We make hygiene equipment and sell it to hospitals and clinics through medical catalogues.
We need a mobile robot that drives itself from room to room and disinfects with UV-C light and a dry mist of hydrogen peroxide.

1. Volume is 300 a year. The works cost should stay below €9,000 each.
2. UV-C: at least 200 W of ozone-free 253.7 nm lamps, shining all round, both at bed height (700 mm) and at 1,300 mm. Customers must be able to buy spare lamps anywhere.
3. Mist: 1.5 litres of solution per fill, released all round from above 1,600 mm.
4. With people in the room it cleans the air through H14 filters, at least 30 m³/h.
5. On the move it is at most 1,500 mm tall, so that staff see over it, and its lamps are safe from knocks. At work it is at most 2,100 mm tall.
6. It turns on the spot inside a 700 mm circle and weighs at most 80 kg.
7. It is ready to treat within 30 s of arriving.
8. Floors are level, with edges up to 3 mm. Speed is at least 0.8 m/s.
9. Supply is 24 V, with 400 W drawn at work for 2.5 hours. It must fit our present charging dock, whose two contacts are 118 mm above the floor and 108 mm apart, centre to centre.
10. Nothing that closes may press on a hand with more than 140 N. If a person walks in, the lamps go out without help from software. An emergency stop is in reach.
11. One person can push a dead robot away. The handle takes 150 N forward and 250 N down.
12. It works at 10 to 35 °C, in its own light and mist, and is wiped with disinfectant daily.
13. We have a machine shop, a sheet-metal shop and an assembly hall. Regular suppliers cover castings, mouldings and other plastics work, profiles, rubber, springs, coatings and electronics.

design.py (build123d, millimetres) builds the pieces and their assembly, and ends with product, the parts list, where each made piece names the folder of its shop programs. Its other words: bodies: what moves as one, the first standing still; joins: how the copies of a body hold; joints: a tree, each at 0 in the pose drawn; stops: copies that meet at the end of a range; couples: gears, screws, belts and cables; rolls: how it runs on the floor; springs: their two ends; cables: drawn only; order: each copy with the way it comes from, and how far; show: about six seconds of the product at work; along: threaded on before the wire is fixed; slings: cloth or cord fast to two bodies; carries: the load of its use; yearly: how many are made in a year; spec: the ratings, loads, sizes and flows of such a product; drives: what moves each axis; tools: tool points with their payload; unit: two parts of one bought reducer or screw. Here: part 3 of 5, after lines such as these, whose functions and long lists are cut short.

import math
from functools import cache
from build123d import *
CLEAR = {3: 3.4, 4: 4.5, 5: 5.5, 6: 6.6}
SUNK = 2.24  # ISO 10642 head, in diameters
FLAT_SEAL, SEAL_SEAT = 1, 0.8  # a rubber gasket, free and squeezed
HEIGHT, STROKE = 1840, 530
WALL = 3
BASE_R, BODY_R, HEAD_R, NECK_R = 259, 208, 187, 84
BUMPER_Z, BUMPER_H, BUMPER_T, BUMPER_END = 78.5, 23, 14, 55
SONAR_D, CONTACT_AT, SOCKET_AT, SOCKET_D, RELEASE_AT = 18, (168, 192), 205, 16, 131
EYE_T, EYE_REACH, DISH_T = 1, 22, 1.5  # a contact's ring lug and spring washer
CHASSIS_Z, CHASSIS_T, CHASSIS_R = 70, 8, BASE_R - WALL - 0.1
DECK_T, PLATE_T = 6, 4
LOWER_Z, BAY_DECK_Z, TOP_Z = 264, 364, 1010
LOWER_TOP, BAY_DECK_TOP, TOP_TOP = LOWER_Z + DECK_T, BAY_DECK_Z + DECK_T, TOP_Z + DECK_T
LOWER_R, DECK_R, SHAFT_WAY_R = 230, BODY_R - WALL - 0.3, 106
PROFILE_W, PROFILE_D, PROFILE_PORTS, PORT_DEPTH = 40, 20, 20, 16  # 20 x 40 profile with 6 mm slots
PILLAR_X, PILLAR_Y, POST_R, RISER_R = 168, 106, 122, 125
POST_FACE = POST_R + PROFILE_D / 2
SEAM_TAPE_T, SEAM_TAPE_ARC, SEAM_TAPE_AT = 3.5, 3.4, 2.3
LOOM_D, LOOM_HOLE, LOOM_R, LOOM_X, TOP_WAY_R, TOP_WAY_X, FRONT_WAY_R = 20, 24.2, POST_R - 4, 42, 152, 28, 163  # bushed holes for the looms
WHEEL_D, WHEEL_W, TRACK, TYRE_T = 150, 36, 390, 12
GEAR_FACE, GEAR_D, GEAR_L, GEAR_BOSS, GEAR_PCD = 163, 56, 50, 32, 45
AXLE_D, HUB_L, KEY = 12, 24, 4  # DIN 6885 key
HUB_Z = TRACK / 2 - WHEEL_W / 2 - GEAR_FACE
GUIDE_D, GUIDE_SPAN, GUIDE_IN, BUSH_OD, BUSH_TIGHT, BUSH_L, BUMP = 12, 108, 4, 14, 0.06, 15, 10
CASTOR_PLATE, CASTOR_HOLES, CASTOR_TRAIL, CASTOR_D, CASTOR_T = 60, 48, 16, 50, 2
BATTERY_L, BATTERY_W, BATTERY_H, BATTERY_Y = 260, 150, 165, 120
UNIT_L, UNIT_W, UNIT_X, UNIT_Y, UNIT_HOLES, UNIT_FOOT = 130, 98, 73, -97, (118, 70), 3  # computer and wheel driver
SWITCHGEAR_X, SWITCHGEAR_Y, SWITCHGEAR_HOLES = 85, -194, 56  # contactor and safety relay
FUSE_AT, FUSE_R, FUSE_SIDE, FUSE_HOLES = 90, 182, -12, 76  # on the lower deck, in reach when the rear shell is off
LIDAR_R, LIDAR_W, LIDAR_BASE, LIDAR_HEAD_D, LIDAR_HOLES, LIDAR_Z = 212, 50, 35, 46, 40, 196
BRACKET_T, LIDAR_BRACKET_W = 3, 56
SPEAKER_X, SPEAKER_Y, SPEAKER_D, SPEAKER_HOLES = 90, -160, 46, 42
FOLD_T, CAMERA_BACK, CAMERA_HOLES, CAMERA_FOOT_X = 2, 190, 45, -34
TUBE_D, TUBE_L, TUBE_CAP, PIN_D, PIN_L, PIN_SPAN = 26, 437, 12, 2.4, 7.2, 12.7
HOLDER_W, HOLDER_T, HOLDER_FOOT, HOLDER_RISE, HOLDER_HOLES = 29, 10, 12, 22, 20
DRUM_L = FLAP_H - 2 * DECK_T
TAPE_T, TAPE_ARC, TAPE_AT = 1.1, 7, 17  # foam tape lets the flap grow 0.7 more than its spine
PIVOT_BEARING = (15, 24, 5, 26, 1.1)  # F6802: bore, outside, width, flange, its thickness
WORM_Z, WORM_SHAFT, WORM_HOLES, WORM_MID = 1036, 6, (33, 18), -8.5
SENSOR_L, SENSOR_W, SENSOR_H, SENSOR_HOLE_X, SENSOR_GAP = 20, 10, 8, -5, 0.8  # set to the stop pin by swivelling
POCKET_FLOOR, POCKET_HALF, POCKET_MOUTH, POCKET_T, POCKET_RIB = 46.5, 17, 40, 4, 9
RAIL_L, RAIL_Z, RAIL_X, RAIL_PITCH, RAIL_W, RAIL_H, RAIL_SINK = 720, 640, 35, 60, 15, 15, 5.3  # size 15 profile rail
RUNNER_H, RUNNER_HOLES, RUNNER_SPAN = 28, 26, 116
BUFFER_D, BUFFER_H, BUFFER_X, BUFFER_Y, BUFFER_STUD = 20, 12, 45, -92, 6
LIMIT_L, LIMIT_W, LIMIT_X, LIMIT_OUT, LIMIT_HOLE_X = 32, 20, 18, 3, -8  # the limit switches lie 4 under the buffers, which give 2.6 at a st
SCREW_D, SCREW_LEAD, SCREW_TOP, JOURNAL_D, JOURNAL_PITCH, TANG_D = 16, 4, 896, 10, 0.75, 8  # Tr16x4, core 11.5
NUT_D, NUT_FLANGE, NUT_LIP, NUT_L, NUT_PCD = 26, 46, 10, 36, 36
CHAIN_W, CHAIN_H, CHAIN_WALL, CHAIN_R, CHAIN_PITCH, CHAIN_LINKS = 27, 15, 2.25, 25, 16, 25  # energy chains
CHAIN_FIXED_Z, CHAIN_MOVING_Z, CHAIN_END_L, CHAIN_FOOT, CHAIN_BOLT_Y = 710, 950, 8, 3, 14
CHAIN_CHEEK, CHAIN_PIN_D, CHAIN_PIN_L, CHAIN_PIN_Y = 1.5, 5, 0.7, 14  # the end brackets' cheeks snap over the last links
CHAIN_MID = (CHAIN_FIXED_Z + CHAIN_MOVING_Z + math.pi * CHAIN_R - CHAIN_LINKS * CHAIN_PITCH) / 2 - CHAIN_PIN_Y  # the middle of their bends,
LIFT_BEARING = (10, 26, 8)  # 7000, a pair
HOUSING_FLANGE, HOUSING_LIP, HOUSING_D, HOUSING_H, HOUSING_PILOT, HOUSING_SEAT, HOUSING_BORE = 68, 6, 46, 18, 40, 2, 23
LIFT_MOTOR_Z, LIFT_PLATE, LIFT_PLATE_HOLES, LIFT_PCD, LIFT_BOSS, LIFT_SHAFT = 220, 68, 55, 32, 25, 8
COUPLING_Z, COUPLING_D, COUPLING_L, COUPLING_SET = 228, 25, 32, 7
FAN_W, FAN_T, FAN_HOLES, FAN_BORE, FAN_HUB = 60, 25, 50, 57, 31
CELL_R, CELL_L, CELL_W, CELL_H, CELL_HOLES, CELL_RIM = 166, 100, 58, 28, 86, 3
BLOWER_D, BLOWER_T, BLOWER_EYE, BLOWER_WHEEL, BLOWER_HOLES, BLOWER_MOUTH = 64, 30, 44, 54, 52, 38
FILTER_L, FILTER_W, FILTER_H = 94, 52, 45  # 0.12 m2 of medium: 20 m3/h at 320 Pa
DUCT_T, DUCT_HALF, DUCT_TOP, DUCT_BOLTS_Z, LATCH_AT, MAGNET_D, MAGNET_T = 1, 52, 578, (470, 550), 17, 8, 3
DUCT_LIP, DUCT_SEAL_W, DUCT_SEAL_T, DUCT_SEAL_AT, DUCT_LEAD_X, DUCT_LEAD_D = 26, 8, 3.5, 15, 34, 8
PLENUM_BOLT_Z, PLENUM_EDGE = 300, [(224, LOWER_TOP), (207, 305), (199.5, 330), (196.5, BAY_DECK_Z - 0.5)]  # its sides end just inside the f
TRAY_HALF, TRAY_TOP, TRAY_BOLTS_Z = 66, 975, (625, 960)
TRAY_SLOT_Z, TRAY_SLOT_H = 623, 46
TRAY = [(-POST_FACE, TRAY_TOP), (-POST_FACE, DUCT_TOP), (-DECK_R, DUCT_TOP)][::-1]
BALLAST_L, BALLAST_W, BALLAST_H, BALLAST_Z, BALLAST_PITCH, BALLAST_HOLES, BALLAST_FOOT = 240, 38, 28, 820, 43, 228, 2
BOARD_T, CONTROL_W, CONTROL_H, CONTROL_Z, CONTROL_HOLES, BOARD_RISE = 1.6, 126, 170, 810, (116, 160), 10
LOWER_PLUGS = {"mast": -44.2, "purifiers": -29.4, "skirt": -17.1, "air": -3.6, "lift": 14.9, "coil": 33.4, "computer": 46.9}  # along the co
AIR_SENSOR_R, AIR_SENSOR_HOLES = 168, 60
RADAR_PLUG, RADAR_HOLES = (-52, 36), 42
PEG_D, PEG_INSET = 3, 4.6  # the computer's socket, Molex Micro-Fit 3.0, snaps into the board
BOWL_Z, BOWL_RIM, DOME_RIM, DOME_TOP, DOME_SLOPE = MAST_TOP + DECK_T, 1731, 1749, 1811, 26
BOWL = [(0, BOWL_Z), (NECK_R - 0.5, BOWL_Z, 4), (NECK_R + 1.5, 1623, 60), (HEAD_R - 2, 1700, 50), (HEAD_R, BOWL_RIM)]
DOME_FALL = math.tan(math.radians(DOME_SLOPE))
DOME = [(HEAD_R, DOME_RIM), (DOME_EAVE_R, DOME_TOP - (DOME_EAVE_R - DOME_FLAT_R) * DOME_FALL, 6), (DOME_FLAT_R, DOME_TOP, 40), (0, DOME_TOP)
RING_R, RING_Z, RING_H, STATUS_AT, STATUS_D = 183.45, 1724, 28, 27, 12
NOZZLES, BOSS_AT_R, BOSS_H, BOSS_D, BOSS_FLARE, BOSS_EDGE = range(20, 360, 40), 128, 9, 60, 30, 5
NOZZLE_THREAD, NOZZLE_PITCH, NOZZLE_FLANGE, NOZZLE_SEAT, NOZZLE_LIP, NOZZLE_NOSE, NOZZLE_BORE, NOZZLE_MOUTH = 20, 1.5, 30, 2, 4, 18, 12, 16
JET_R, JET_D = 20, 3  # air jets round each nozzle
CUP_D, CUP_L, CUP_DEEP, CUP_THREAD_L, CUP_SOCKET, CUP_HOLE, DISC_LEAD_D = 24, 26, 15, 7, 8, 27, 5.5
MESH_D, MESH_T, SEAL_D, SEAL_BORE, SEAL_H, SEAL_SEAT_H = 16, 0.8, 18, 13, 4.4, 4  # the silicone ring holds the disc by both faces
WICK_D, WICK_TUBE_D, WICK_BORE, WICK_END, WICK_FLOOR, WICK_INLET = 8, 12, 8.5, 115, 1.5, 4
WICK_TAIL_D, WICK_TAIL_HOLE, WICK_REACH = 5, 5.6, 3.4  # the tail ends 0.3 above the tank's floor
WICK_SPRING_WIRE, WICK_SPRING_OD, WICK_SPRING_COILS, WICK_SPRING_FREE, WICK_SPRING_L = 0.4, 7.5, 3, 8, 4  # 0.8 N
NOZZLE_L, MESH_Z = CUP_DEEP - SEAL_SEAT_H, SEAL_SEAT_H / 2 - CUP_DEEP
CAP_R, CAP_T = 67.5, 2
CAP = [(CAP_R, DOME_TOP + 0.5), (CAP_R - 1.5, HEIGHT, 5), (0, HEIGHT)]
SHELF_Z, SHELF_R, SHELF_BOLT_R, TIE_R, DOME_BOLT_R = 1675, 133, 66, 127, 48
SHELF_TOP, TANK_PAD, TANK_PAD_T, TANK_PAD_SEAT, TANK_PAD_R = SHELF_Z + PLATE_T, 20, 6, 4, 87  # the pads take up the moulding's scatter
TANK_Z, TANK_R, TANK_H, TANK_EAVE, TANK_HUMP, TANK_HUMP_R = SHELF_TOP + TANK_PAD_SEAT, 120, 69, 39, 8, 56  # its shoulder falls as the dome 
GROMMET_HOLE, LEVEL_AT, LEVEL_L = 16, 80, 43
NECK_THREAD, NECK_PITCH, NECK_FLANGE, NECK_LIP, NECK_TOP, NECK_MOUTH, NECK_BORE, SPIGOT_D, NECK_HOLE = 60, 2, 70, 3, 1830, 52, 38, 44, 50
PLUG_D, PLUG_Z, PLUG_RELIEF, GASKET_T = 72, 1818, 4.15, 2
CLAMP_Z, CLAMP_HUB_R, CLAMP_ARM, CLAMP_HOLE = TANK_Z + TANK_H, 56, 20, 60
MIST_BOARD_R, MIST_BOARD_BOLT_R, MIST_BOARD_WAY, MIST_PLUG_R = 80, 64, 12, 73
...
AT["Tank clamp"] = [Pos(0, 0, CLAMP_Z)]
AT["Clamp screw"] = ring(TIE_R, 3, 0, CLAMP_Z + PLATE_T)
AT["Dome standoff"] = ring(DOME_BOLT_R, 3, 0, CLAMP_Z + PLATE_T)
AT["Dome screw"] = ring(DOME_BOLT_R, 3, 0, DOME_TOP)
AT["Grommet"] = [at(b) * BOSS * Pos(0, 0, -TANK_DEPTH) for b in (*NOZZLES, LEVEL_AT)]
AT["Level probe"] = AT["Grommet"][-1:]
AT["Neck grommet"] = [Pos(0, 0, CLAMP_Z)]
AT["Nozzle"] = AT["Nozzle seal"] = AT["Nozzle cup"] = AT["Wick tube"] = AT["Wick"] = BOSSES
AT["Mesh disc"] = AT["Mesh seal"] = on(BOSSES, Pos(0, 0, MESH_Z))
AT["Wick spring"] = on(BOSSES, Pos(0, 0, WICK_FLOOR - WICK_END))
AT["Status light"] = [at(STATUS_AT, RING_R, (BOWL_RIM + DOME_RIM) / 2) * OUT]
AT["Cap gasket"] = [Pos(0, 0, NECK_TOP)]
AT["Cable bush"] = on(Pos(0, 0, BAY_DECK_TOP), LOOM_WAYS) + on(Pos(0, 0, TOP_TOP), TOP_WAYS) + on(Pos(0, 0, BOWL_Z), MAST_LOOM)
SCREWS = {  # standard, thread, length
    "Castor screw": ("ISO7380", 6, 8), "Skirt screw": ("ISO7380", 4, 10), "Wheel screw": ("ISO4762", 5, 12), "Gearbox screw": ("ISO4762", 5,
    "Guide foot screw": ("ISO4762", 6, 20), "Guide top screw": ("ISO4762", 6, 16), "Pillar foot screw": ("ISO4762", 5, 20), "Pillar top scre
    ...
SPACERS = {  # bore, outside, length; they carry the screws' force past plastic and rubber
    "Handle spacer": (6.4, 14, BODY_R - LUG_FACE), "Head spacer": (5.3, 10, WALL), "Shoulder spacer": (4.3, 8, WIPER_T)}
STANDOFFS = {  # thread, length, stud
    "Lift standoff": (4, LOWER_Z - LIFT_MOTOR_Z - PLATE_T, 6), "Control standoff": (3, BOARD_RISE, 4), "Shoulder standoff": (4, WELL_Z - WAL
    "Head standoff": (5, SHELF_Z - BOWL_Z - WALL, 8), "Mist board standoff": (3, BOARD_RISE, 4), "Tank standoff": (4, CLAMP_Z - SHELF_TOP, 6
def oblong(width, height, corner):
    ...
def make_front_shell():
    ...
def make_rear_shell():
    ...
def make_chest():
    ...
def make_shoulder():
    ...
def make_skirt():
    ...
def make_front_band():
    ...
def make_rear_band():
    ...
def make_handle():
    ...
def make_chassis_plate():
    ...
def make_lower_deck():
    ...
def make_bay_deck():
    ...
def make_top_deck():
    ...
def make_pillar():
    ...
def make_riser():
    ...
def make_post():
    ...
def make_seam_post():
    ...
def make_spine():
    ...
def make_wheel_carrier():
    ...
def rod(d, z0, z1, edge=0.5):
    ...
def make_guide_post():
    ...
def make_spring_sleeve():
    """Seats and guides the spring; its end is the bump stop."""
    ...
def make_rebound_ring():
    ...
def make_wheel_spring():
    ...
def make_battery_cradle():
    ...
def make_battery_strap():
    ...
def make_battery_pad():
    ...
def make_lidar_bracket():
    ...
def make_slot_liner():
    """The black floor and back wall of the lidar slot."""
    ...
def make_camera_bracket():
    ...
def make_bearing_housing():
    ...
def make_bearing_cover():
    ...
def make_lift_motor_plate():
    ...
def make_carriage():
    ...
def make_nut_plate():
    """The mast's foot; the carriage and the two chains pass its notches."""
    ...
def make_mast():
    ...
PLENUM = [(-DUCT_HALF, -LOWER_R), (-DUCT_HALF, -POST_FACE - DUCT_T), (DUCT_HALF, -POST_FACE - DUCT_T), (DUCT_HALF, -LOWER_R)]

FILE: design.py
@cache
def make_purifier_plenum():
    """With the shell it leads the blower's air to the outlet in the lower deck."""
    top = PLENUM_EDGE[-1][1]
    with BuildPart() as plenum:
        extrude(Pos(0, 0, LOWER_TOP) * strip(PLENUM, DUCT_T), amount=top - LOWER_TOP)
        extrude(Plane.YZ * rounded([(0, LOWER_TOP), *((-r, z) for r, z in PLENUM_EDGE), (0, top)]), amount=2 * DUCT_HALF, both=True, mode=Mode.INTERSECT)
        bore(on(PLENUM_BOLTS, Pos(0, 0, DUCT_T)), CLEAR[4], 2 * DUCT_T)
        bore([at(0, POST_FACE + DUCT_T, BAY_DECK_Z - BLOWER_T / 2, DUCT_LEAD_X) * OUT], DUCT_LEAD_D, 2 * DUCT_T)
    return plenum.part


def tray(seats):
    """Its foot is the lid of the purifier's duct."""
    with BuildPart() as plate:
        extrude(Plane.YZ * strip(TRAY, BRACKET_T), amount=TRAY_HALF, both=True)
        Cylinder(DECK_R - 1, HEIGHT, align=ON, mode=Mode.INTERSECT)
        bore(on(TRAY_BOLTS, Pos(0, 0, BRACKET_T)), CLEAR[4], 2 * BRACKET_T)
        bore(seats, 3, 2 * BRACKET_T)
        for side in (-LOOM_X, LOOM_X):
            extrude(at(0, POST_FACE, TRAY_SLOT_Z, side) * OUT * oblong(LOOM_D + 2, TRAY_SLOT_H, 8), amount=BRACKET_T, mode=Mode.SUBTRACT)
    return plate.part


@cache
def make_ballast_tray():
    return tray(on(BALLASTS, BALLAST_BOLTS))


@cache
def make_control_tray():
    with BuildPart() as plate:
        add(tray(CONTROL_SEATS + on(AIR_SENSOR, grid(AIR_SENSOR_HOLES))))
        bore([AIR_SENSOR], 24, 2 * BRACKET_T)
    return plate.part


@cache
def make_control_board():
    with BuildPart() as board:
        extrude(oblong(CONTROL_W, CONTROL_H, 3), amount=BOARD_T)
        pierce((grid(*CONTROL_HOLES), 3.2), ([Pos(LOWER_PLUGS["computer"], PEG_INSET - CONTROL_H / 2)], PEG_D))
    return board.part


# ---- Head
@cache
def make_head_bowl():
    with BuildPart() as bowl:
        revolve(wall(BOWL), Axis.Z)
        pierce(([HERE], FAN_BORE), (MAST_LOOM, LOOM_HOLE + 4), (FAN_BOLTS, CLEAR[4]), (AT["Head spacer"], SPACERS["Head spacer"][1] + 0.5))
    return bowl.part


def dome_body(inset, profile=DOME):
    flare, deep = math.tan(math.radians(BOSS_FLARE)), BOSS_H + 8
    line = [(BOSS_D / 2 + deep * flare, -deep), (BOSS_D / 2, 0, BOSS_EDGE), (0, 0)]
    with BuildPart() as boss:
        revolve(spun(beside(line, inset, True) + [(0, -deep)]), Axis.Z)
    with BuildPart() as body:
        revolve(spun(beside(profile, inset, True) + [(0, profile[0][1])]), Axis.Z)
        with Locations(*BOSSES):
            add(boss.part)
    return body.part


@cache
def make_head_dome():
    with BuildPart() as dome:
        add(dome_body(0))
        add(dome_body(WALL), mode=Mode.SUBTRACT)
        pierce(([HERE], NECK_HOLE), (AT["Dome screw"], CLEAR[4]))
        bore(BOSSES, CUP_HOLE, 2 * WALL)
        bore(on(BOSSES, ring(JET_R, 3, 0)), JET_D, 2 * WALL)
    return dome.part


RING_ARC = 359.8


@cache
def make_light_ring():
    with BuildPart() as light:
        revolve(arc_section(RING_R - WALL, RING_R, RING_Z, RING_Z + RING_H, -RING_ARC / 2), Axis.Z, RING_ARC)
        bore(AT["Status light"], STATUS_D, 2 * WALL)
    return light.part


NOZZLE_THREAD_Z, CUP_CORE, CUP_MOUTH = 1 - CUP_THREAD_L, NOZZLE_THREAD - NOZZLE_PITCH, (NOZZLE_THREAD + 0.4, -0.5)
# Its flange seats on the cup, so that its nose squeezes the silicone ring by a tenth, and no more
NOZZLE = [(NOZZLE_BORE / 2, -NOZZLE_L), (NOZZLE_NOSE / 2, -NOZZLE_L), (NOZZLE_NOSE / 2, NOZZLE_THREAD_Z - 1), (NOZZLE_THREAD / 2, NOZZLE_THREAD_Z), (NOZZLE_THREAD / 2, NOZZLE_SEAT),
          (NOZZLE_FLANGE / 2, NOZZLE_SEAT), (NOZZLE_FLANGE / 2, NOZZLE_LIP - 1), (NOZZLE_FLANGE / 2 - 1, NOZZLE_LIP), (NOZZLE_MOUTH / 2, NOZZLE_LIP), (NOZZLE_BORE / 2, -6)]
NOZZLE_CUP = [(WICK_BORE / 2, CUP_SOCKET - CUP_L), (WICK_TUBE_D / 2 + 0.05, CUP_SOCKET - CUP_L), (WICK_TUBE_D / 2 + 0.05, -CUP_L), (CUP_D / 2 - 1.5, -CUP_L), (CUP_D / 2, 3 - CUP_L),
              (CUP_D / 2, NOZZLE_SEAT), (CUP_MOUTH[0] / 2, NOZZLE_SEAT), (CUP_MOUTH[0] / 2, CUP_MOUTH[1]), (NOZZLE_THREAD / 2, CUP_MOUTH[1]), (NOZZLE_THREAD / 2, -CUP_THREAD_L),
              (CUP_CORE / 2, -CUP_THREAD_L), (CUP_CORE / 2, -CUP_DEEP), (WICK_BORE / 2, -CUP_DEEP)]
WICK_TUBE = [(WICK_TAIL_HOLE / 2, -WICK_END), (WICK_TUBE_D / 2 - 1, -WICK_END), (WICK_TUBE_D / 2, 1 - WICK_END), (WICK_TUBE_D / 2, CUP_SOCKET - CUP_L), (WICK_BORE / 2, CUP_SOCKET - CUP_L),
             (WICK_BORE / 2, WICK_FLOOR - WICK_END), (WICK_TAIL_HOLE / 2, WICK_FLOOR - WICK_END)]
WICK_PORT = Pos(WICK_TUBE_D / 2, 0, WICK_FLOOR + WICK_SPRING_L + 1 - WICK_END) * Rot(0, 90, 0)


@cache
def make_nozzle():
    with BuildPart() as nozzle:
        revolve(spun(NOZZLE), Axis.Z)
    return nozzle.part


@cache
def make_nozzle_cup():
    with BuildPart() as cup:
        revolve(spun(NOZZLE_CUP), Axis.Z)
        bore([DISC_LEAD], DISC_LEAD_D, CUP_D / 4)  # the disc's plug passes it
    return cup.part


@cache
def make_wick_tube():
    with BuildPart() as tube:
        revolve(spun(WICK_TUBE), Axis.Z)
        bore([WICK_PORT], WICK_INLET, WICK_TUBE_D + 1)
    return tube.part


@cache
def make_wick_spring():  # it keeps the wick on the disc
    with BuildPart() as spring:
        Cylinder(WICK_SPRING_OD / 2, WICK_SPRING_L, align=ON)
        pierce(([HERE], WICK_SPRING_OD - 2 * WICK_SPRING_WIRE))
    return spring.part


TANK = [(0, TANK_Z + TANK_HUMP), (TANK_HUMP_R, TANK_Z + TANK_HUMP, 6), (TANK_HUMP_R + 12, TANK_Z, 6), (TANK_R, TANK_Z, 14), (TANK_R, TANK_Z + TANK_EAVE, 8),
        (TANK_R - (TANK_H - TANK_EAVE) / DOME_FALL, CLAMP_Z, 8), (0, CLAMP_Z)]


@cache
def make_tank():  # 1.5 litres below its grommets and 2 in all; it is pumped out through the neck
    with BuildPart() as tank:
        revolve(wall(TANK), Axis.Z)
        bore(AT["Neck grommet"], NECK_HOLE, 2 * WALL)
        bore(AT["Grommet"], GROMMET_HOLE, 2 * WALL)
    return tank.part


SPIGOT_Z, NECK_PILOT = CLAMP_Z - 10, NECK_HOLE - 0.1
FILLER_NECK = [(NECK_BORE / 2, SPIGOT_Z), (SPIGOT_D / 2 - 1.5, SPIGOT_Z), (SPIGOT_D / 2, SPIGOT_Z + 4), (SPIGOT_D / 2, DOME_TOP - 8), (NECK_PILOT / 2, DOME_TOP - 5), (NECK_PILOT / 2, DOME_TOP),
               (NECK_FLANGE / 2, DOME_TOP), (NECK_FLANGE / 2, DOME_TOP + NECK_LIP), (NECK_THREAD / 2, DOME_TOP + NECK_LIP), (NECK_THREAD / 2, NECK_TOP - 1), (NECK_THREAD / 2 - 1, NECK_TOP),
               (NECK_MOUTH / 2, NECK_TOP), (NECK_BORE / 2, NECK_TOP - 14)]


@cache
def make_filler_neck():  # a funnel that is cemented into the dome, so that what is spilt runs off outside
    with BuildPart() as neck:
        revolve(spun(FILLER_NECK), Axis.Z)
    return neck.part


@cache
def make_tank_shelf():
    with BuildPart() as shelf:
        Cylinder(SHELF_R, PLATE_T, align=ON)
        pierce((AT["Tank standoff"], 4), (AT["Mist board standoff"], 3))
        sink(on(Pos(0, 0, -SHELF_Z), AT["Shelf screw"]), 5, PLATE_T + 1)
    return shelf.part


@cache
def make_tank_clamp():
    with BuildPart() as clamp:
        with BuildSketch():
            Circle(CLAMP_HUB_R)
            with Locations(*ring(TIE_R / 2, 3)):
                SlotCenterToCenter(TIE_R, CLAMP_ARM, rotation=90)
        extrude(amount=PLATE_T)
        pierce(([HERE], CLAMP_HOLE), (AT["Clamp screw"], CLEAR[4]), (AT["Dome standoff"], 4))
    return clamp.part


@cache
def make_mist_board():
    with BuildPart() as board:
        Cylinder(MIST_BOARD_R, BOARD_T, align=ON)
        pierce((MIST_BOARD_BOLTS, 3.2), (AT["Head standoff"], MIST_BOARD_WAY))
    return board.part


@cache
def make_filler_cap():
    with BuildPart() as cap:
        revolve(wall(CAP, CAP_T), Axis.Z)
    return cap.part


PLUG_SEAT, PLUG_TOP = NECK_TOP + GASKET_T - 0.3, HEIGHT - CAP_T
CAP_PLUG = [(NECK_THREAD / 2, PLUG_Z), (PLUG_D / 2 - 0.5, PLUG_Z), (PLUG_D / 2, PLUG_Z + 0.5), (PLUG_D / 2, PLUG_TOP), (0, PLUG_TOP), (0, PLUG_SEAT),
            (NECK_THREAD / 2 + 0.25, PLUG_SEAT), (NECK_THREAD / 2 + 0.25, PLUG_SEAT - PLUG_RELIEF), (NECK_THREAD / 2, PLUG_SEAT - PLUG_RELIEF)]
PLUG_VENTS = [(at(0, PLUG_D / 2, (PLUG_SEAT + PLUG_TOP) / 2) * OUT, 16), (at(0, PLUG_D / 2 - 14, PLUG_SEAT) * DOWN, (PLUG_TOP - PLUG_SEAT) / 2 + 1)]  # the tank breathes through them


@cache
def make_cap_plug():
    with BuildPart() as plug:
        revolve(spun(CAP_PLUG), Axis.Z)
        for place, depth in PLUG_VENTS:
            bore([place], 2, depth - 0.6)
    return plug.part


@cache
def make_cap_gasket():
    with BuildPart() as gasket:
        Cylinder(NECK_THREAD / 2, GASKET_T, align=ON)
        pierce(([HERE], NECK_MOUTH - 2))
    return gasket.part


def hexagon(across, z0, z1, mode=Mode.ADD):
    with BuildSketch(Plane.XY.offset(z0)) as section:
        RegularPolygon(across / 2, 6, major_radius=False)
    extrude(section.sketch, amount=z1 - z0, mode=mode)


def block(length, width, z0, z1, corner=1.0, x=0.0, y=0.0, mode=Mode.ADD):
    extrude(Pos(x, y, z0) * oblong(length, width, corner), amount=z1 - z0, mode=mode)


def turned(corners):
    with BuildPart() as part:
        revolve(spun(corners), Axis.Z)
    return part.part


def sleeve(bore_d, d, z0, z1):
    return turned([(bore_d / 2, z0), (d / 2, z0), (d / 2, z1), (bore_d / 2, z1)])


@cache
def make_screw(standard, d, length):
    tip = [(0, -length), (0.39 * d, -length), (d / 2, 0.11 * d - length)]
    cap = {3: 2.75, 4: 3.5, 5: 4.25, 6: 5}[d]
    head, key, deep = {
        "ISO4762": ([(d / 2, 0), (cap, 0), (cap, 0.9 * d), (cap - 0.1 * d, d), (0, d)], {3: 2.5, 4: 3, 5: 4, 6: 5}[d], 0.55 * d),
        "ISO7380": ([(d / 2, 0), ({6: 5.25}.get(d, 0.95 * d), 0), ({6: 5.25}.get(d, 0.95 * d), 0.08 * d), (0.72 * d, 0.38 * d), (0.39 * d, 0.55 * d), (0, 0.55 * d)], {3: 2, 4: 2.5, 5: 3, 6: 4}[d], 0.33 * d),
        "ISO10642": ([(d / 2, d / 2 - SUNK * d / 2), (SUNK * d / 2, 0), (0, 0)], {3: 2, 4: 2.5, 5: 3, 6: 4}[d], 0.44 * d),
        "ISO4026": ([(d / 2, 0), (0, 0)], d / 2, 0.48 * d)}[standard]
    with BuildPart() as screw:
        revolve(spun(tip + head), Axis.Z)
        hexagon(key, head[-1][1] - deep, head[-1][1], Mode.SUBTRACT)
    return screw.part


@cache
def make_standoff(d, length, stud):
    with BuildPart() as standoff:
        hexagon({3: 5.5, 4: 7, 5: 8}[d], 0, length)
        post(d, -stud, 0)
        post(d, length - 2.2 * d, length, Mode.SUBTRACT)
    return standoff.part


@cache
def make_nut(d, across, height):
    with BuildPart() as nut:
        hexagon(across, 0, height)
        post(d, 0, height, Mode.SUBTRACT)
    return nut.part


@cache
def make_slot_nut():
    with BuildPart() as nut:
        extrude(Plane.XZ * rounded([(-2.9, -0.8), (-2.9, -1.8), (-5, -1.8), (-5, -3.5), (-3, -5.5), (3, -5.5), (5, -3.5), (5, -1.8), (2.9, -1.8), (2.9, -0.8)]), amount=5, both=True)
        post(4, -6, 0, Mode.SUBTRACT)
    return nut.part


@cache
def make_castor_plate():
    with BuildPart() as plate:
        block(CASTOR_PLATE, CASTOR_PLATE, -CASTOR_T, 0, 5)
        post(40, -5, -CASTOR_T)
        pierce((grid(CASTOR_HOLES, CASTOR_HOLES), 6.2))
        post(10, -12, -5)
        post(16, -13.5, -12)  # the king pin's head
    return plate.part


CASTOR_AXLE = Pos(-CASTOR_TRAIL, 0, CASTOR_D / 2 - CHASSIS_Z) * IN


@cache
def make_castor_fork():
    x, _, z = CASTOR_AXLE.position
    with BuildPart() as fork:
        post(40, -11.9, -5.1)
        for side in (-14.5, 12.5):
            extrude(Plane.XZ.offset(side) * rounded([(13, -10), (-14, -10), (x - 9, z + 6, 8), (x - 7, z - 8, 5), (x + 10, z - 8, 6)]), amount=2, dir=(0, -1, 0))
        with Locations(CASTOR_AXLE):
            Cylinder(3, 33)
        post(10.2, -12, -5, Mode.SUBTRACT)
    return fork.part


@cache
def make_castor_wheel():
    half = [(3.05, 12.3), (7, 12.3), (7, 6), (18, 6), (18, 10), (CASTOR_D / 2, 10, 4)]
    with BuildPart() as wheel:
        with Locations(CASTOR_AXLE):
            add(turned(half + [(c[0], -c[1], *c[2:]) for c in half[::-1]]))
    return wheel.part


@cache
def make_wheel_gearbox():
    with BuildPart() as gearbox:
        revolve(spun(rod(GEAR_D, -GEAR_L, 0, 1)), Axis.Z)
        post(GEAR_BOSS - 0.04, 0, 3)
        bore(ring(GEAR_PCD / 2, 4, 45), 5, 10)
        post(15.1, -20, 3, Mode.SUBTRACT)
    return gearbox.part


@cache
def make_wheel_motor():
    """Flat brushless motor, then its brake with the hand release, and its encoder."""
    with BuildPart() as motor:
        for d, z0, z1 in ((66, -38, 0), (56, -60, -38), (40, -72, -60)):
            revolve(spun(rod(d, z0 - GEAR_L, z1 - GEAR_L, 1.5)), Axis.Z)
        block(14, 12, -GEAR_L - 34, -GEAR_L - 14, y=36)  # socket
        block(14, 24, -GEAR_L - 57, -GEAR_L - 41, y=38)  # the release lever's housing
    return motor.part


@cache
def make_wheel_shaft():
    end = HUB_Z + HUB_L - 0.5
    with BuildPart() as shaft:
        post(15, -19.9, HUB_Z)
        revolve(spun(rod(AXLE_D, HUB_Z - 1, end)), Axis.Z)
        block(KEY, KEY, HUB_Z + 3, end - 3, 0.2, y=AXLE_D / 2 - 0.5)
        post(5, end - 13, end, Mode.SUBTRACT)
    return shaft.part


@cache
def make_wheel_rim():
    rim = WHEEL_D / 2 - TYRE_T
    with BuildPart() as wheel:
        revolve(spun([(AXLE_D / 2 + 0.01, 0), (16, 0), (16, 9, 3), (rim - 5, 9, 3), (rim - 5, 0), (rim, 0), (rim, WHEEL_W), (rim - 5, WHEEL_W), (rim - 5, 17, 3), (16, 17, 3), (16, HUB_L), (AXLE_D / 2 + 0.01, HUB_L)]), Axis.Z)
        block(KEY + 0.02, KEY, 0, HUB_L, 0.1, y=AXLE_D / 2 - 0.2, mode=Mode.SUBTRACT)
        pierce((ring(38, 5), 20))
    return wheel.part


@cache
def make_tyre():
    return turned([(WHEEL_D / 2 - TYRE_T, 0), (WHEEL_D / 2, 0, 5), (WHEEL_D / 2, WHEEL_W, 5), (WHEEL_D / 2 - TYRE_T, WHEEL_W)])


@cache
def make_lock_nut():
    with BuildPart() as nut:
        post(14.5, 0, 0.6)
        post(18, 0.6, 7.6)
        with Locations(*ring(18 / 2, 4, 0, 0.6)):
            Box(3, 3, 4.5, align=ON, mode=Mode.SUBTRACT)  # for the socket's pegs
        pierce(([HERE], JOURNAL_D))
    return nut.part


COUPLING_SETS = [Pos(COUPLING_D / 2, 0, z) * Rot(0, 90, 0) for z in (COUPLING_SET, COUPLING_L - COUPLING_SET)]

@cache
def make_coupling():
    with BuildPart() as coupling:
        revolve(spun(rod(COUPLING_D, 0, COUPLING_L)), Axis.Z)
        for z in (-3, 0, 3):
            add(sleeve(COUPLING_D - 8, COUPLING_D, COUPLING_L / 2 + z - 0.4, COUPLING_L / 2 + z + 0.4), mode=Mode.SUBTRACT)  # the helical cut
        pierce(([HERE], TANG_D))
        bore(COUPLING_SETS, 4, COUPLING_D / 2)
    return coupling.part


@cache
def make_cable_bush(bore_d, hole, t):
    inner, neck = bore_d / 2, hole / 2 - 0.1
    return turned([(inner, -t - 2), (neck - 0.4, -t - 2), (neck + 0.5, -t - 0.6), (neck + 0.5, -t - 0.2), (neck, -t - 0.2), (neck, 0), (neck + 1.5, 0), (neck + 1.5, 1.5, 0.7), (inner, 1.5, 1)])


CHAIN_AXIS = (POST_R - PROFILE_D / 2 + POCKET_FLOOR) / 2
CHAIN_RISE = CHAIN_AXIS - CHAIN_R - POCKET_FLOOR  # of the chain's middle over the faces that it lies along


@cache
def make_energy_chain():
    """It hangs from the post and rises in the mast's pocket; its links are not drawn."""
    with BuildPart() as chain:
        for inset, mode in ((0, Mode.ADD), (CHAIN_WALL, Mode.SUBTRACT)):
            half = CHAIN_H / 2 - inset
            with BuildSketch(Plane.YZ.shift_origin((0, -CHAIN_AXIS, CHAIN_MID))):
                Circle(CHAIN_R + half)
                Circle(CHAIN_R - half, mode=Mode.SUBTRACT)
                Rectangle(4 * CHAIN_R, 2 * CHAIN_R, align=(Align.CENTER, Align.MIN), mode=Mode.SUBTRACT)
                for x, top in ((-CHAIN_R, CHAIN_FIXED_Z), (CHAIN_R, CHAIN_MOVING_Z)):
                    with Locations((x, 0)):
                        Rectangle(2 * half, top - CHAIN_END_L - CHAIN_MID, align=(Align.CENTER, Align.MIN))
            extrude(amount=CHAIN_W / 2 - inset, both=True, mode=mode)
        with Locations(*((0, x - CHAIN_AXIS, top - CHAIN_PIN_Y) for x, top in ((-CHAIN_R, CHAIN_FIXED_Z), (CHAIN_R, CHAIN_MOVING_Z)))):
            Cylinder(CHAIN_PIN_D / 2, 2 * CHAIN_W, rotation=(0, 90, 0), mode=Mode.SUBTRACT)
    return chain.part


@cache
def make_chain_end():
    with BuildPart() as end:
        length = CHAIN_PIN_Y + CHAIN_PIN_D
        block(CHAIN_W + 2 * CHAIN_CHEEK, length, 0, CHAIN_RISE + CHAIN_H / 2, 0.2, y=-length / 2)
        with Locations((0, -CHAIN_END_L, 0)):
            Box(CHAIN_W, length, 4 * CHAIN_H, align=(Align.CENTER, Align.MAX, Align.CENTER), mode=Mode.SUBTRACT)
        with Locations(*((side * CHAIN_W / 2, -CHAIN_PIN_Y, CHAIN_RISE) for side in (-1, 1))):
            Cylinder(CHAIN_PIN_D / 2, 2 * CHAIN_PIN_L, rotation=(0, 90, 0))
        with Locations((0, 0, CHAIN_RISE)):
            Box(CHAIN_W - 2 * CHAIN_WALL, 4 * CHAIN_END_L, CHAIN_H - 2 * CHAIN_WALL, mode=Mode.SUBTRACT)
        block(CHAIN_W + 2 * CHAIN_CHEEK, CHAIN_BOLT_Y + 10, 0, CHAIN_FOOT, 1, y=CHAIN_BOLT_Y / 2 + 3)
        pierce((CHAIN_BOLTS, CLEAR[4]))
    return end.part


@cache
def make_seam_tape():
    with BuildPart() as tape:
        revolve(arc_section(BODY_R - WALL - SEAM_TAPE_T, BODY_R - WALL, BAY_DECK_TOP + 10, TOP_Z - 10, -SEAM_TAPE_ARC / 2), Axis.Z, SEAM_TAPE_ARC)
    return tape.part


@cache
def make_duct_seal():
    with BuildPart() as seal:
        block(DUCT_SEAL_W, DUCT_SEAL_T, 0, DUCT_TOP - BAY_DECK_TOP, 0.2, y=-DUCT_SEAL_T / 2)
    return seal.part


@cache
def make_flap_tape():
    with BuildPart() as tape:
        revolve(arc_section(BODY_R - WALL - TAPE_T, BODY_R - WALL, 5 - DRUM_L / 2, DRUM_L / 2 - 5, -TAPE_ARC / 2), Axis.Z, TAPE_ARC)
    return tape.part


@cache
def make_tank_pad():
    with BuildPart() as pad:
        block(TANK_PAD, TANK_PAD, 0, TANK_PAD_T, 2)
    return pad.part


@cache
def make_spacer(bore_d, d, length):
    return sleeve(bore_d, d, 0, length)


@cache
def make_wheel_washer():
    return sleeve(5.3, 15, 0, 1.2)


@cache
def make_guide_bush():
    bore_r, outside_r = GUIDE_D / 2 + 0.02, (BUSH_OD + BUSH_TIGHT) / 2
    return turned([(bore_r, -BUSH_L), (outside_r - 0.4, -BUSH_L), (outside_r, 0.8 - BUSH_L), (outside_r, 0), (bore_r, 0)])


BATTERY_SOCKETS = [Pos(70, -BATTERY_W / 2 - 10, BATTERY_H - 40) * OUT, Pos(-40, BATTERY_W / 2 + 10, BATTERY_H - 40) * IN]  # keyed: load, charge


@cache
def make_battery():
    with BuildPart() as pack:
        block(BATTERY_L, BATTERY_W, 0, BATTERY_H, 6)
        with Locations(*BATTERY_SOCKETS):
            Box(36, 16, 10, align=UNDER)
    return pack.part


def case_sockets(length, width, height, holes, hole_d, count):
    pitch = (holes[0] - 2.4 * hole_d) / count
    return [Pos((k - (count - 1) / 2) * pitch, width / 2 - 9, height + 6) for k in range(count)]


@cache
def make_flanged_case(length, width, height, holes, hole_d, count):
    """An electric unit in a case with a foot flange, and a row of sockets on its lid."""
    with BuildPart() as case:
        block(length, width, 0, UNIT_FOOT, 3)
        block(holes[0] - 2.4 * hole_d, width, UNIT_FOOT, height, 2)
        pierce((grid(*holes), hole_d))
        with Locations(*case_sockets(length, width, height, holes, hole_d, count)):
            Box(10, 12, 6, align=UNDER)
    return case.part


CASES = {"Computer": (UNIT_L, UNIT_W, 48, UNIT_HOLES, 4.5, 5), "Wheel driver": (UNIT_L, UNIT_W, 32, UNIT_HOLES, 4.5, 4), "Main fuse": (86, 28, 26, (FUSE_HOLES, 0), 4.5, 5),
         "Contactor": (66, 36, 42, (SWITCHGEAR_HOLES, 0), 4.5, 4), "Air sensor": (68, 38, 21, (AIR_SENSOR_HOLES, 0), 3.4, 1),
         "Safety relay": (66, 28, 26, (SWITCHGEAR_HOLES, 0), 4.5, 4), "Presence radar": (50, 20, 50, (RADAR_HOLES, 0), 3.4, 2)}


@cache
def make_ballast():
    with BuildPart() as ballast:
        block(BALLAST_W, BALLAST_L, 0, BALLAST_FOOT, 3)
        block(BALLAST_W, BALLAST_HOLES - 36, BALLAST_FOOT, BALLAST_H, 2)
        for place in grid(0, BALLAST_HOLES - 24):
            block(BALLAST_W - 4, 12, BALLAST_FOOT, 14, 0.5, y=place.position.Y)  # terminal blocks
        pierce((BALLAST_BOLTS, 3.4))
    return ballast.part


@cache
def make_lidar():
    with BuildPart() as lidar:
        block(LIDAR_W, LIDAR_W, 0, LIDAR_BASE, 4)
        revolve(spun([(0, LIDAR_BASE), (LIDAR_HEAD_D / 2 - 2, LIDAR_BASE), (LIDAR_HEAD_D / 2, 61), (LIDAR_HEAD_D / 2, 66, 2), (0, 66)]), Axis.Z)
        bore(on(grid(LIDAR_HOLES), DOWN), 3, 6)
    return lidar.part


@cache
def make_camera():
    with BuildPart() as camera:
        block(25, 90, 0, 24, 12)
        bore(on(grid(0, CAMERA_HOLES), DOWN), 3, 5)
        bore([Pos(0, y, 24) for y in (-25, -4, 10, 25)], 8, 1)
    return camera.part


@cache
def make_speaker():
    with BuildPart() as speaker:
        block(52, 52, 0, 2, 5)
        revolve(spun([(0, 2), (24, 2), (16, 12), (16, 22), (0, 22)]), Axis.Z)
        revolve(spun([(0, 0), (22, 0), (7, 8), (0, 6)]), Axis.Z, mode=Mode.SUBTRACT)
        pierce((grid(SPEAKER_HOLES, SPEAKER_HOLES), 3.4))
    return speaker.part


def rail_section(play):
    half = [(7.5, 0), (7.5, 6.75), (5.5, 8.7), (5.5, 10.2), (7.5, 12), (7.5, RAIL_H - 0.75), (6.75, RAIL_H)]
    half = [(y + play, z + play * (z > 12)) for y, z in half]
    return Plane.YZ * rounded(half + [(-y, z) for y, z in half[::-1]])


@cache
def make_rail():
    with BuildPart() as rail:
        extrude(rail_section(0), amount=RAIL_L / 2, both=True)
        with Locations(*on(RAIL_HOLES, Pos(0, 0, RAIL_H))):
            CounterBoreHole(CLEAR[4] / 2, 3.75, RAIL_SINK)
    return rail.part


@cache
def make_runner():
    with BuildPart() as runner:
        block(39.4, 34, 4.3, RUNNER_H, 0.5)
        block(61.4, 33, 4.8, RUNNER_H - 0.6, 1)
        extrude(rail_section(0.05), amount=40, both=True, mode=Mode.SUBTRACT)
        bore(grid(RUNNER_HOLES, RUNNER_HOLES, RUNNER_H), 4, 5)
    return runner.part


@cache
def make_lift_buffer():
    with BuildPart() as buffer:
        revolve(spun([(0, 0), (BUFFER_D / 2, 0), (BUFFER_D / 2, BUFFER_H, 1), (0, BUFFER_H)]), Axis.Z)
        post(BUFFER_STUD, -DECK_T, 0)
    return buffer.part


@cache
def make_sensor(length, width, hole_x):
    with BuildPart() as sensor:
        block(length, width, 0, SENSOR_H)
        with Locations((hole_x, 0, SENSOR_H)):
            CounterBoreHole(1.6, 3, 3)
    return sensor.part


@cache
def make_lift_bearing(outer):
    d, outside, width = LIFT_BEARING
    return sleeve(15.2, outside, 0, width) if outer else sleeve(d, 15.1, 0, width)


@cache
def make_pivot_bearing(outer):
    d, outside, width, flange, lip = PIVOT_BEARING
    if outer:
        return turned([(9.3, lip - width), (outside / 2, lip - width), (outside / 2, 0), (flange / 2, 0), (flange / 2, lip), (9.3, lip)])
    return sleeve(d, 18.5, lip - width, lip)


SCREW_SHOULDER, SCREW_FOOT = LOWER_TOP + HOUSING_H, COUPLING_Z + COUPLING_L / 2 + 1
SCREW_THREAD = (COUPLING_Z + COUPLING_L + 2, LOWER_TOP + HOUSING_SEAT + 1)


@cache
def make_lead_screw():
    with BuildPart() as screw:
        revolve(spun(rod(SCREW_D, SCREW_SHOULDER, SCREW_TOP)), Axis.Z)
        post(JOURNAL_D, SCREW_THREAD[0], SCREW_SHOULDER)
        post(TANG_D - 0.02, SCREW_FOOT, SCREW_THREAD[0])
        block(2, TANG_D, SCREW_FOOT, SCREW_FOOT + 14, 0.1, TANG_D / 2, mode=Mode.SUBTRACT)
    return screw.part


@cache
def make_lift_nut():
    with BuildPart() as nut:
        post(NUT_FLANGE, -NUT_LIP, 0)
        post(NUT_D - 0.1, 0, NUT_L - NUT_LIP)
        pierce(([HERE], SCREW_D + 0.1), (AT["Lift nut screw"], CLEAR[4]))
    return nut.part


@cache
def make_lift_gearbox():
    with BuildPart() as gearbox:
        revolve(spun(rod(42, -41.5, 0, 0.4)), Axis.Z)
        post(LIFT_BOSS, 0, 2.5)
        bore(ring(LIFT_PCD / 2, 4, 45), 4, 8)
        post(LIFT_SHAFT + 0.2, -8, 3, Mode.SUBTRACT)
    return gearbox.part


@cache
def make_lift_motor():
    with BuildPart() as motor:
        revolve(spun(rod(41.8, -108.5, -41.5, 1)), Axis.Z)
        revolve(spun(rod(37.6, -123.5, -108.5, 1)), Axis.Z)  # Hall encoder
    return motor.part


def flatted_shaft(d, z0, z1, flat, flat_l):
    with BuildPart() as shaft:
        revolve(spun(rod(d - 0.02, z0, z1, 0.4)), Axis.Z)
        block(d, d, z1 - flat_l, z1, 0.1, flat, mode=Mode.SUBTRACT)
    return shaft.part


@cache
def make_lift_shaft():
    return flatted_shaft(LIFT_SHAFT, -8, 22, 7, 16)


@cache
def make_flap_gearbox():
    with BuildPart() as gearbox:
        block(46, 32, -25, 0, 3, WORM_MID)
        post(10, 0, 0.8)
        post(WORM_SHAFT + 0.1, -24, 1, Mode.SUBTRACT)
        bore(WORM_BOLTS, 3, 5)
    return gearbox.part


@cache
def make_flap_motor():
    with BuildPart() as motor:
        with Locations(Pos(WORM_MID - 23, 0, -12.5) * Rot(0, -90, 0)):
            add(turned([(0, 0), (12.2, 0), (12.2, 31, 1.5), (4.9, 31), (4.9, 33.4), (0, 33.4)]))
    return motor.part


@cache
def make_flap_shaft():
    return flatted_shaft(WORM_SHAFT, -24, 14, 5.5, 11)


@cache
def make_dowel(d, length):
    return turned(rod(d, 0, length, d / 10))


@cache
def make_lamp_holder():
    """G13 twist-lock holder: the tube's end face lies on z = 0, its foot on y = 0."""
    with BuildPart() as holder:
        with BuildSketch():
            with Locations((0, -HOLDER_RISE)):
                Circle(HOLDER_W / 2)
            Rectangle(HOLDER_W, HOLDER_RISE, align=(Align.CENTER, Align.MAX))
        extrude(amount=HOLDER_T)
        block(HOLDER_W, 3, HOLDER_T, HOLDER_T + HOLDER_FOOT, 0.2, y=-1.5)
        bore([Pos(0, -HOLDER_RISE) * DOWN], PIN_SPAN + PIN_D + 0.05, PIN_L + 0.3)
        block(PIN_D + 0.5, HOLDER_W, 0, PIN_L + 0.3, 0.1, y=-HOLDER_RISE - HOLDER_W / 2, mode=Mode.SUBTRACT)
        bore(on(HOLDER_BOLTS, Pos(0, 0, 3)), CLEAR[3], 4)
    return holder.part


@cache
def make_uv_tube():
    return turned([(0, TUBE_CAP - TUBE_L / 2), (TUBE_D / 2, TUBE_CAP - TUBE_L / 2, 2), (TUBE_D / 2, TUBE_L / 2 - TUBE_CAP, 2), (0, TUBE_L / 2 - TUBE_CAP)])


@cache
def make_tube_bases():
    with BuildPart() as bases:
        with Locations(HERE, DOWN):
            add(turned(rod(TUBE_D - 1, TUBE_L / 2 - TUBE_CAP, TUBE_L / 2)))
            with Locations(*grid(PIN_SPAN, 0, TUBE_L / 2)):
                Cylinder(PIN_D / 2, PIN_L, align=ON)
    return bases.part


@cache
def make_fan_frame():
    with BuildPart() as frame:
        for z in (0, FAN_T - 4):
            block(FAN_W, FAN_W, z, z + 4, 4)
        post(FAN_W - 0.4, 0, FAN_T)
        with Locations(*FAN_BOLTS):
            Cylinder(4.5, FAN_T, align=ON)
        pierce(([HERE], FAN_BORE), (FAN_BOLTS, 4.3))
        post(FAN_HUB, 0, 3)
        with Locations(*ring(FAN_BORE / 2 + 0.5, 3)):
            Box(3.8, (FAN_BORE - FAN_HUB) / 2 + 2, 3, align=(Align.CENTER, Align.MIN, Align.MIN))
        post(3, 3, 18)
    return frame.part


@cache
def make_fan_rotor():
    with BuildPart() as rotor:
        revolve(spun([(1.52, 3.1), (FAN_HUB / 2, 3.1), (FAN_HUB / 2, FAN_T - 0.5, 1.2), (0, FAN_T - 0.5), (0, 18.1), (1.52, 18.1)]), Axis.Z)
        with Locations(*on(ring(19.4, 7, 0, 14), Rot(0, 50, 0))):
            Box(22, 14.6, 1)
    return rotor.part


@cache
def make_blower_case():
    """It draws through its top, and blows toward +x."""
    with BuildPart() as case:
        for inset, mode in ((0, Mode.ADD), (2, Mode.SUBTRACT)):
            post(BLOWER_D - 2 * inset, inset, BLOWER_T - inset, mode)
            block(BLOWER_MOUTH + 2 * inset, BLOWER_T - 2 * inset, inset, BLOWER_T - inset, 0.5, BLOWER_MOUTH / 2 + inset, (BLOWER_D - BLOWER_T) / 2, mode)
        with Locations(*BLOWER_BOLTS):
            Cylinder(5.5, BLOWER_T, align=ON)
        pierce((BLOWER_BOLTS, 4.3))
        post(BLOWER_EYE, BLOWER_T / 2, BLOWER_T, Mode.SUBTRACT)
        post(3, 2, 14)
    return case.part


@cache
def make_blower_wheel():
    with BuildPart() as wheel:
        revolve(spun([(1.52, 2.1), (8, 2.1), (8, 3), (BLOWER_WHEEL / 2, 3), (BLOWER_WHEEL / 2, 4.5), (14, 4.5), (14, 17, 3), (0, 17), (0, 14.1), (1.52, 14.1)]), Axis.Z)
        with Locations(*on(ring(BLOWER_WHEEL / 2 - 3.5, 15, 0, 4.5), Rot(0, 0, 30))):
            Box(0.8, 6, BLOWER_T - 8, align=ON)
    return wheel.part


@cache
def make_plasma_cell():
    with BuildPart() as cell:
        block(CELL_L, CELL_W, 0, CELL_H + CELL_RIM, 3)
        block(FILTER_L + 1, FILTER_W + 1, CELL_H, CELL_H + CELL_RIM, 1, mode=Mode.SUBTRACT)  # the filter's seat
        with Locations(*[Pos(6 * k, 0) for k in range(-5, 6)]):
            Box(5, FILTER_W - 8, CELL_H, align=ON, mode=Mode.SUBTRACT)  # between the electrodes
        bore(on(grid(CELL_HOLES), DOWN), 4, 8)
    return cell.part


@cache
def make_filter():
    with BuildPart() as cassette:
        block(FILTER_L, FILTER_W, 0, FILTER_H, 2)
        with Locations(*[Pos(3 * k - 43.5, 0, FILTER_H) for k in range(30)]):
            Box(1.5, FILTER_W - 4, FILTER_H - 4, align=UNDER, mode=Mode.SUBTRACT)  # pleats
    return cassette.part


@cache
def make_panel_magnet():
    return turned(rod(MAGNET_D, 0, MAGNET_T, 0.2))


@cache
def make_bumper():
    z0, z1 = BUMPER_Z - BUMPER_H / 2, BUMPER_Z + BUMPER_H / 2
    with BuildPart() as edge:
        revolve(at(-BUMPER_END - 90) * spun([(BASE_R + 0.05, z0), (BASE_R + BUMPER_T, z0, 6), (BASE_R + BUMPER_T, z1, 6), (BASE_R + 0.05, z1)]), Axis.Z, 2 * BUMPER_END)
    return edge.part


@cache
def make_push_in(d, flange, lip, deep, panel=0):
    """A round unit that is pushed into a hole up to its bezel; its barb snaps out behind a panel that thick."""
    barb = [(d / 2, -panel - 3), (d / 2 + 0.4, -panel - 0.6), (d / 2 + 0.4, -panel - 0.3), (d / 2, -panel - 0.3)] if panel else []
    return turned([(0, -deep), (d / 2 - 0.6, -deep), (d / 2, 1 - deep), *barb, (d / 2, 0), (flange / 2, 0), (flange / 2, lip, lip * 0.7), (0, lip)])


@cache
def make_charging_socket():
    with BuildPart() as socket:
        add(make_push_in(SOCKET_D, 19, 3, 14))
        post(12, -6, 3, Mode.SUBTRACT)
        with Locations(*grid(5, 0, -6)):
            Cylinder(1, 6, align=ON)
    return socket.part


@cache
def make_contact_lug():
    with BuildPart() as lug:
        post(12, 0, EYE_T)
        block(5, EYE_REACH / 2, 0, EYE_T, 0.2, y=-EYE_REACH / 4 - 2)
        with Locations(Pos(0, -EYE_REACH, 2.7) * IN):
            Cylinder(2.6, EYE_REACH / 2, align=ON)
        pierce(([HERE], 6.4))
    return lug.part


@cache
def make_release_knob():
    return turned([(0, 3), (4, 3), (4, 7), (12, 8), (12, 13, 2), (0, 13)])


@cache
def make_stop_switch():
    with BuildPart() as switch:
        post(29.5, 0, 6)
        post(22, -16, 0)
        block(15, 15, -36, -16, 2)  # two opening contacts
    return switch.part


@cache
def make_stop_knob():
    return turned([(0, 6), (8, 6), (8, 10), (16, 10), (16, 18, 2), (9, 21, 10), (0, 21)])


@cache
def make_power_button():
    with BuildPart() as button:
        add(make_push_in(22, 25, 2, 26))
        add(sleeve(11, 19, 0, 2), mode=Mode.SUBTRACT)
    return button.part


@cache
def make_power_seal():
    return sleeve(22, 25, 0, FLAT_SEAL)


@cache
def make_power_light():
    return sleeve(11, 19, 0, 2)


@cache
def make_mesh_disc():
    return turned(rod(MESH_D, -MESH_T / 2, MESH_T / 2, 0.1))


@cache
def make_mesh_seal():
    half = [(MESH_D / 2, MESH_T / 2), (SEAL_BORE / 2, MESH_T / 2), (SEAL_BORE / 2, SEAL_H / 2, 0.5), (SEAL_D / 2, SEAL_H / 2, 0.5)]
    return turned(half + [(c[0], -c[1], *c[2:]) for c in half[::-1]])


@cache
def make_wick():
    """Its shoulder rests on the spring; its tail passes through the spring and the tube's end."""
    shoulder = WICK_FLOOR + WICK_SPRING_L - WICK_END
    tail = rod(WICK_TAIL_D, -WICK_END - WICK_REACH, shoulder, 0.2)[:3] + [(WICK_TAIL_D / 2, shoulder), (WICK_D / 2, shoulder)]
    return turned(tail + rod(WICK_D, shoulder, MESH_Z - MESH_T / 2, 0.2)[3:])


@cache
def make_grommet(d, hole):
    inner, lip, neck = d / 2 - 0.2, hole / 2 + 1.5, hole / 2
    return turned([(inner, -WALL - 2), (neck - 0.5, -WALL - 2), (neck + 0.7, -WALL - 0.2), (neck, -WALL - 0.2), (neck, 0.2), (lip, 0.2), (lip, 2, 1), (inner, 2, 0.5)])


@cache
def make_level_probe():
    return turned([(0, -LEVEL_L), (WICK_TUBE_D / 2, -LEVEL_L, 1), (WICK_TUBE_D / 2, 2), (8, 2), (8, 18, 1), (0, 18)])

def screws(name):
    return [place * make_screw(*SCREWS[name]) for place in AT[name]]


def standoffs(name):
    return [place * make_standoff(*STANDOFFS[name]) for place in AT[name]]


def copies(name, piece):
    return [place * piece for place in AT[name]]


if __name__ == "__main__":
    assembly = Compound(children=[
        Location() * make_front_shell(),  # Front shell-1
        Location() * make_rear_shell(),  # Rear shell-1
        Location() * make_chest(),  # Chest-1
        Location() * make_shoulder(),  # Shoulder-1
        Location() * make_skirt(),  # Skirt-1
        Location() * make_front_band(),  # Front band-1
        Location() * make_rear_band(),  # Rear band-1
        Location() * make_handle(),  # Handle-1
        Location() * make_spine(),  # Spine-1
        Location() * make_lidar_bracket(),  # Lidar bracket-1
        Location() * make_slot_liner(),  # Slot liner-1
        Location() * make_camera_bracket(),  # Camera bracket-1
        Location() * make_lead_screw(),  # Lead screw-1
        Location() * make_carriage(),  # Carriage-1
        Location() * make_mast(),  # Mast-1
        Location() * make_head_bowl(),  # Head bowl-1
        Location() * make_light_ring(),  # Light ring-1
        Location() * make_head_dome(),  # Head dome-1
        Location() * make_tank(),  # Tank-1
        Location() * make_filler_neck(),  # Filler neck-1
        Location() * make_filler_cap(),  # Filler cap-1
        Location() * make_cap_plug(),  # Cap plug-1
        *copies("Chassis plate", make_chassis_plate()),  # Chassis plate
        *copies("Castor plate", make_castor_plate()),  # Castor plate
        *copies("Castor fork", make_castor_fork()),  # Castor fork
        *copies("Castor wheel", make_castor_wheel()),  # Castor wheel
        *screws("Castor screw"),  # Castor screw
        *screws("Skirt screw"),  # Skirt screw
        *copies("Wheel gearbox", make_wheel_gearbox()),  # Wheel gearbox
        *copies("Wheel motor", make_wheel_motor()),  # Wheel motor
        *copies("Wheel shaft", make_wheel_shaft()),  # Wheel shaft
        *copies("Wheel carrier", make_wheel_carrier()),  # Wheel carrier
        *copies("Wheel rim", make_wheel_rim()),  # Wheel rim
        *copies("Tyre", make_tyre()),  # Tyre
        *copies("Wheel washer", make_wheel_washer()),  # Wheel washer
        *copies("Wheel lock washer", make_spacer(5.4, 9, 1.8)),  # Wheel lock washer
        *screws("Wheel screw"),  # Wheel screw
        *screws("Gearbox screw"),  # Gearbox screw
        *copies("Guide post", make_guide_post()),  # Guide post
        *copies("Rebound ring", make_rebound_ring()),  # Rebound ring
        *copies("Guide bush", make_guide_bush()),  # Guide bush
        *copies("Wheel spring", make_wheel_spring()),  # Wheel spring
        *copies("Spring sleeve", make_spring_sleeve()),  # Spring sleeve
        *screws("Guide foot screw"),  # Guide foot screw
        *screws("Guide top screw"),  # Guide top screw
        *copies("Pillar", make_pillar()),  # Pillar
        *screws("Pillar foot screw"),  # Pillar foot screw
        *screws("Pillar top screw"),  # Pillar top screw
        *copies("Battery cradle", make_battery_cradle()),  # Battery cradle
        *copies("Battery", make_battery()),  # Battery
        *copies("Battery strap", make_battery_strap()),  # Battery strap
        *copies("Battery pad", make_battery_pad()),  # Battery pad
        *screws("Strap screw"),  # Strap screw
        *copies("Computer", make_flanged_case(*CASES["Computer"])),  # Computer
        *copies("Wheel driver", make_flanged_case(*CASES["Wheel driver"])),  # Wheel driver
        *copies("Main fuse", make_flanged_case(*CASES["Main fuse"])),  # Main fuse
        *screws("Fuse screw"),  # Fuse screw
        *copies("Safety relay", make_flanged_case(*CASES["Safety relay"])),  # Safety relay
        *copies("Contactor", make_flanged_case(*CASES["Contactor"])),  # Contactor
        *screws("Unit screw"),  # Unit screw
        *copies("Lidar", make_lidar()),  # Lidar
        *screws("Lidar screw"),  # Lidar screw
        *screws("Lidar bracket screw"),  # Lidar bracket screw
        *screws("Liner screw"),  # Liner screw
        *copies("Speaker", make_speaker()),  # Speaker
        *screws("Speaker screw"),  # Speaker screw
        *copies("Lower deck", make_lower_deck()),  # Lower deck
        *copies("Bay deck", make_bay_deck()),  # Bay deck
        *copies("Top deck", make_top_deck()),  # Top deck
        *copies("Post", make_post()),  # Post
        *copies("Riser", make_riser()),  # Riser
        *screws("Tower foot screw"),  # Tower foot screw
        *screws("Riser screw"),  # Riser screw
        *screws("Tower top screw"),  # Tower top screw
        *copies("Seam post", make_seam_post()),  # Seam post
        *screws("Seam screw"),  # Seam screw
        *copies("Seam tape", make_seam_tape()),  # Seam tape
        *copies("Camera", make_camera()),  # Camera
        *screws("Camera screw"),  # Camera screw
        *screws("Camera bracket screw"),  # Camera bracket screw
        *copies("Rail", make_rail()),  # Rail
        *screws("Rail screw"),  # Rail screw
        *copies("Runner", make_runner()),  # Runner
        *screws("Runner screw"),  # Runner screw
        *screws("Mast bolt"),  # Mast bolt
        *copies("Lift buffer", make_lift_buffer()),  # Lift buffer
        *copies("Lift sensor", make_sensor(LIMIT_L, LIMIT_W, LIMIT_HOLE_X)),  # Lift sensor
        *screws("Lift sensor screw"),  # Lift sensor screw
        *copies("Bearing housing", make_bearing_housing()),  # Bearing housing
        *screws("Housing screw"),  # Housing screw
        *copies("Lift bearing outer", make_lift_bearing(True)),  # Lift bearing outer
        *copies("Lift bearing inner", make_lift_bearing(False)),  # Lift bearing inner
        *copies("Bearing cover", make_bearing_cover()),  # Bearing cover
        *screws("Cover screw"),  # Cover screw
        *copies("Lock nut", make_lock_nut()),  # Lock nut
        *copies("Coupling", make_coupling()),  # Coupling
        *screws("Coupling screw"),  # Coupling screw
        *copies("Lift gearbox", make_lift_gearbox()),  # Lift gearbox
        *copies("Lift motor", make_lift_motor()),  # Lift motor
        *copies("Lift shaft", make_lift_shaft()),  # Lift shaft
        *copies("Lift motor plate", make_lift_motor_plate()),  # Lift motor plate
        *screws("Lift motor screw"),  # Lift motor screw
        *standoffs("Lift standoff"),  # Lift standoff
        *screws("Lift plate screw"),  # Lift plate screw
        *copies("Nut plate", make_nut_plate()),  # Nut plate
        *copies("Lift nut", make_lift_nut()),  # Lift nut
        *screws("Lift nut screw"),  # Lift nut screw
        *screws("Nut plate screw"),  # Nut plate screw
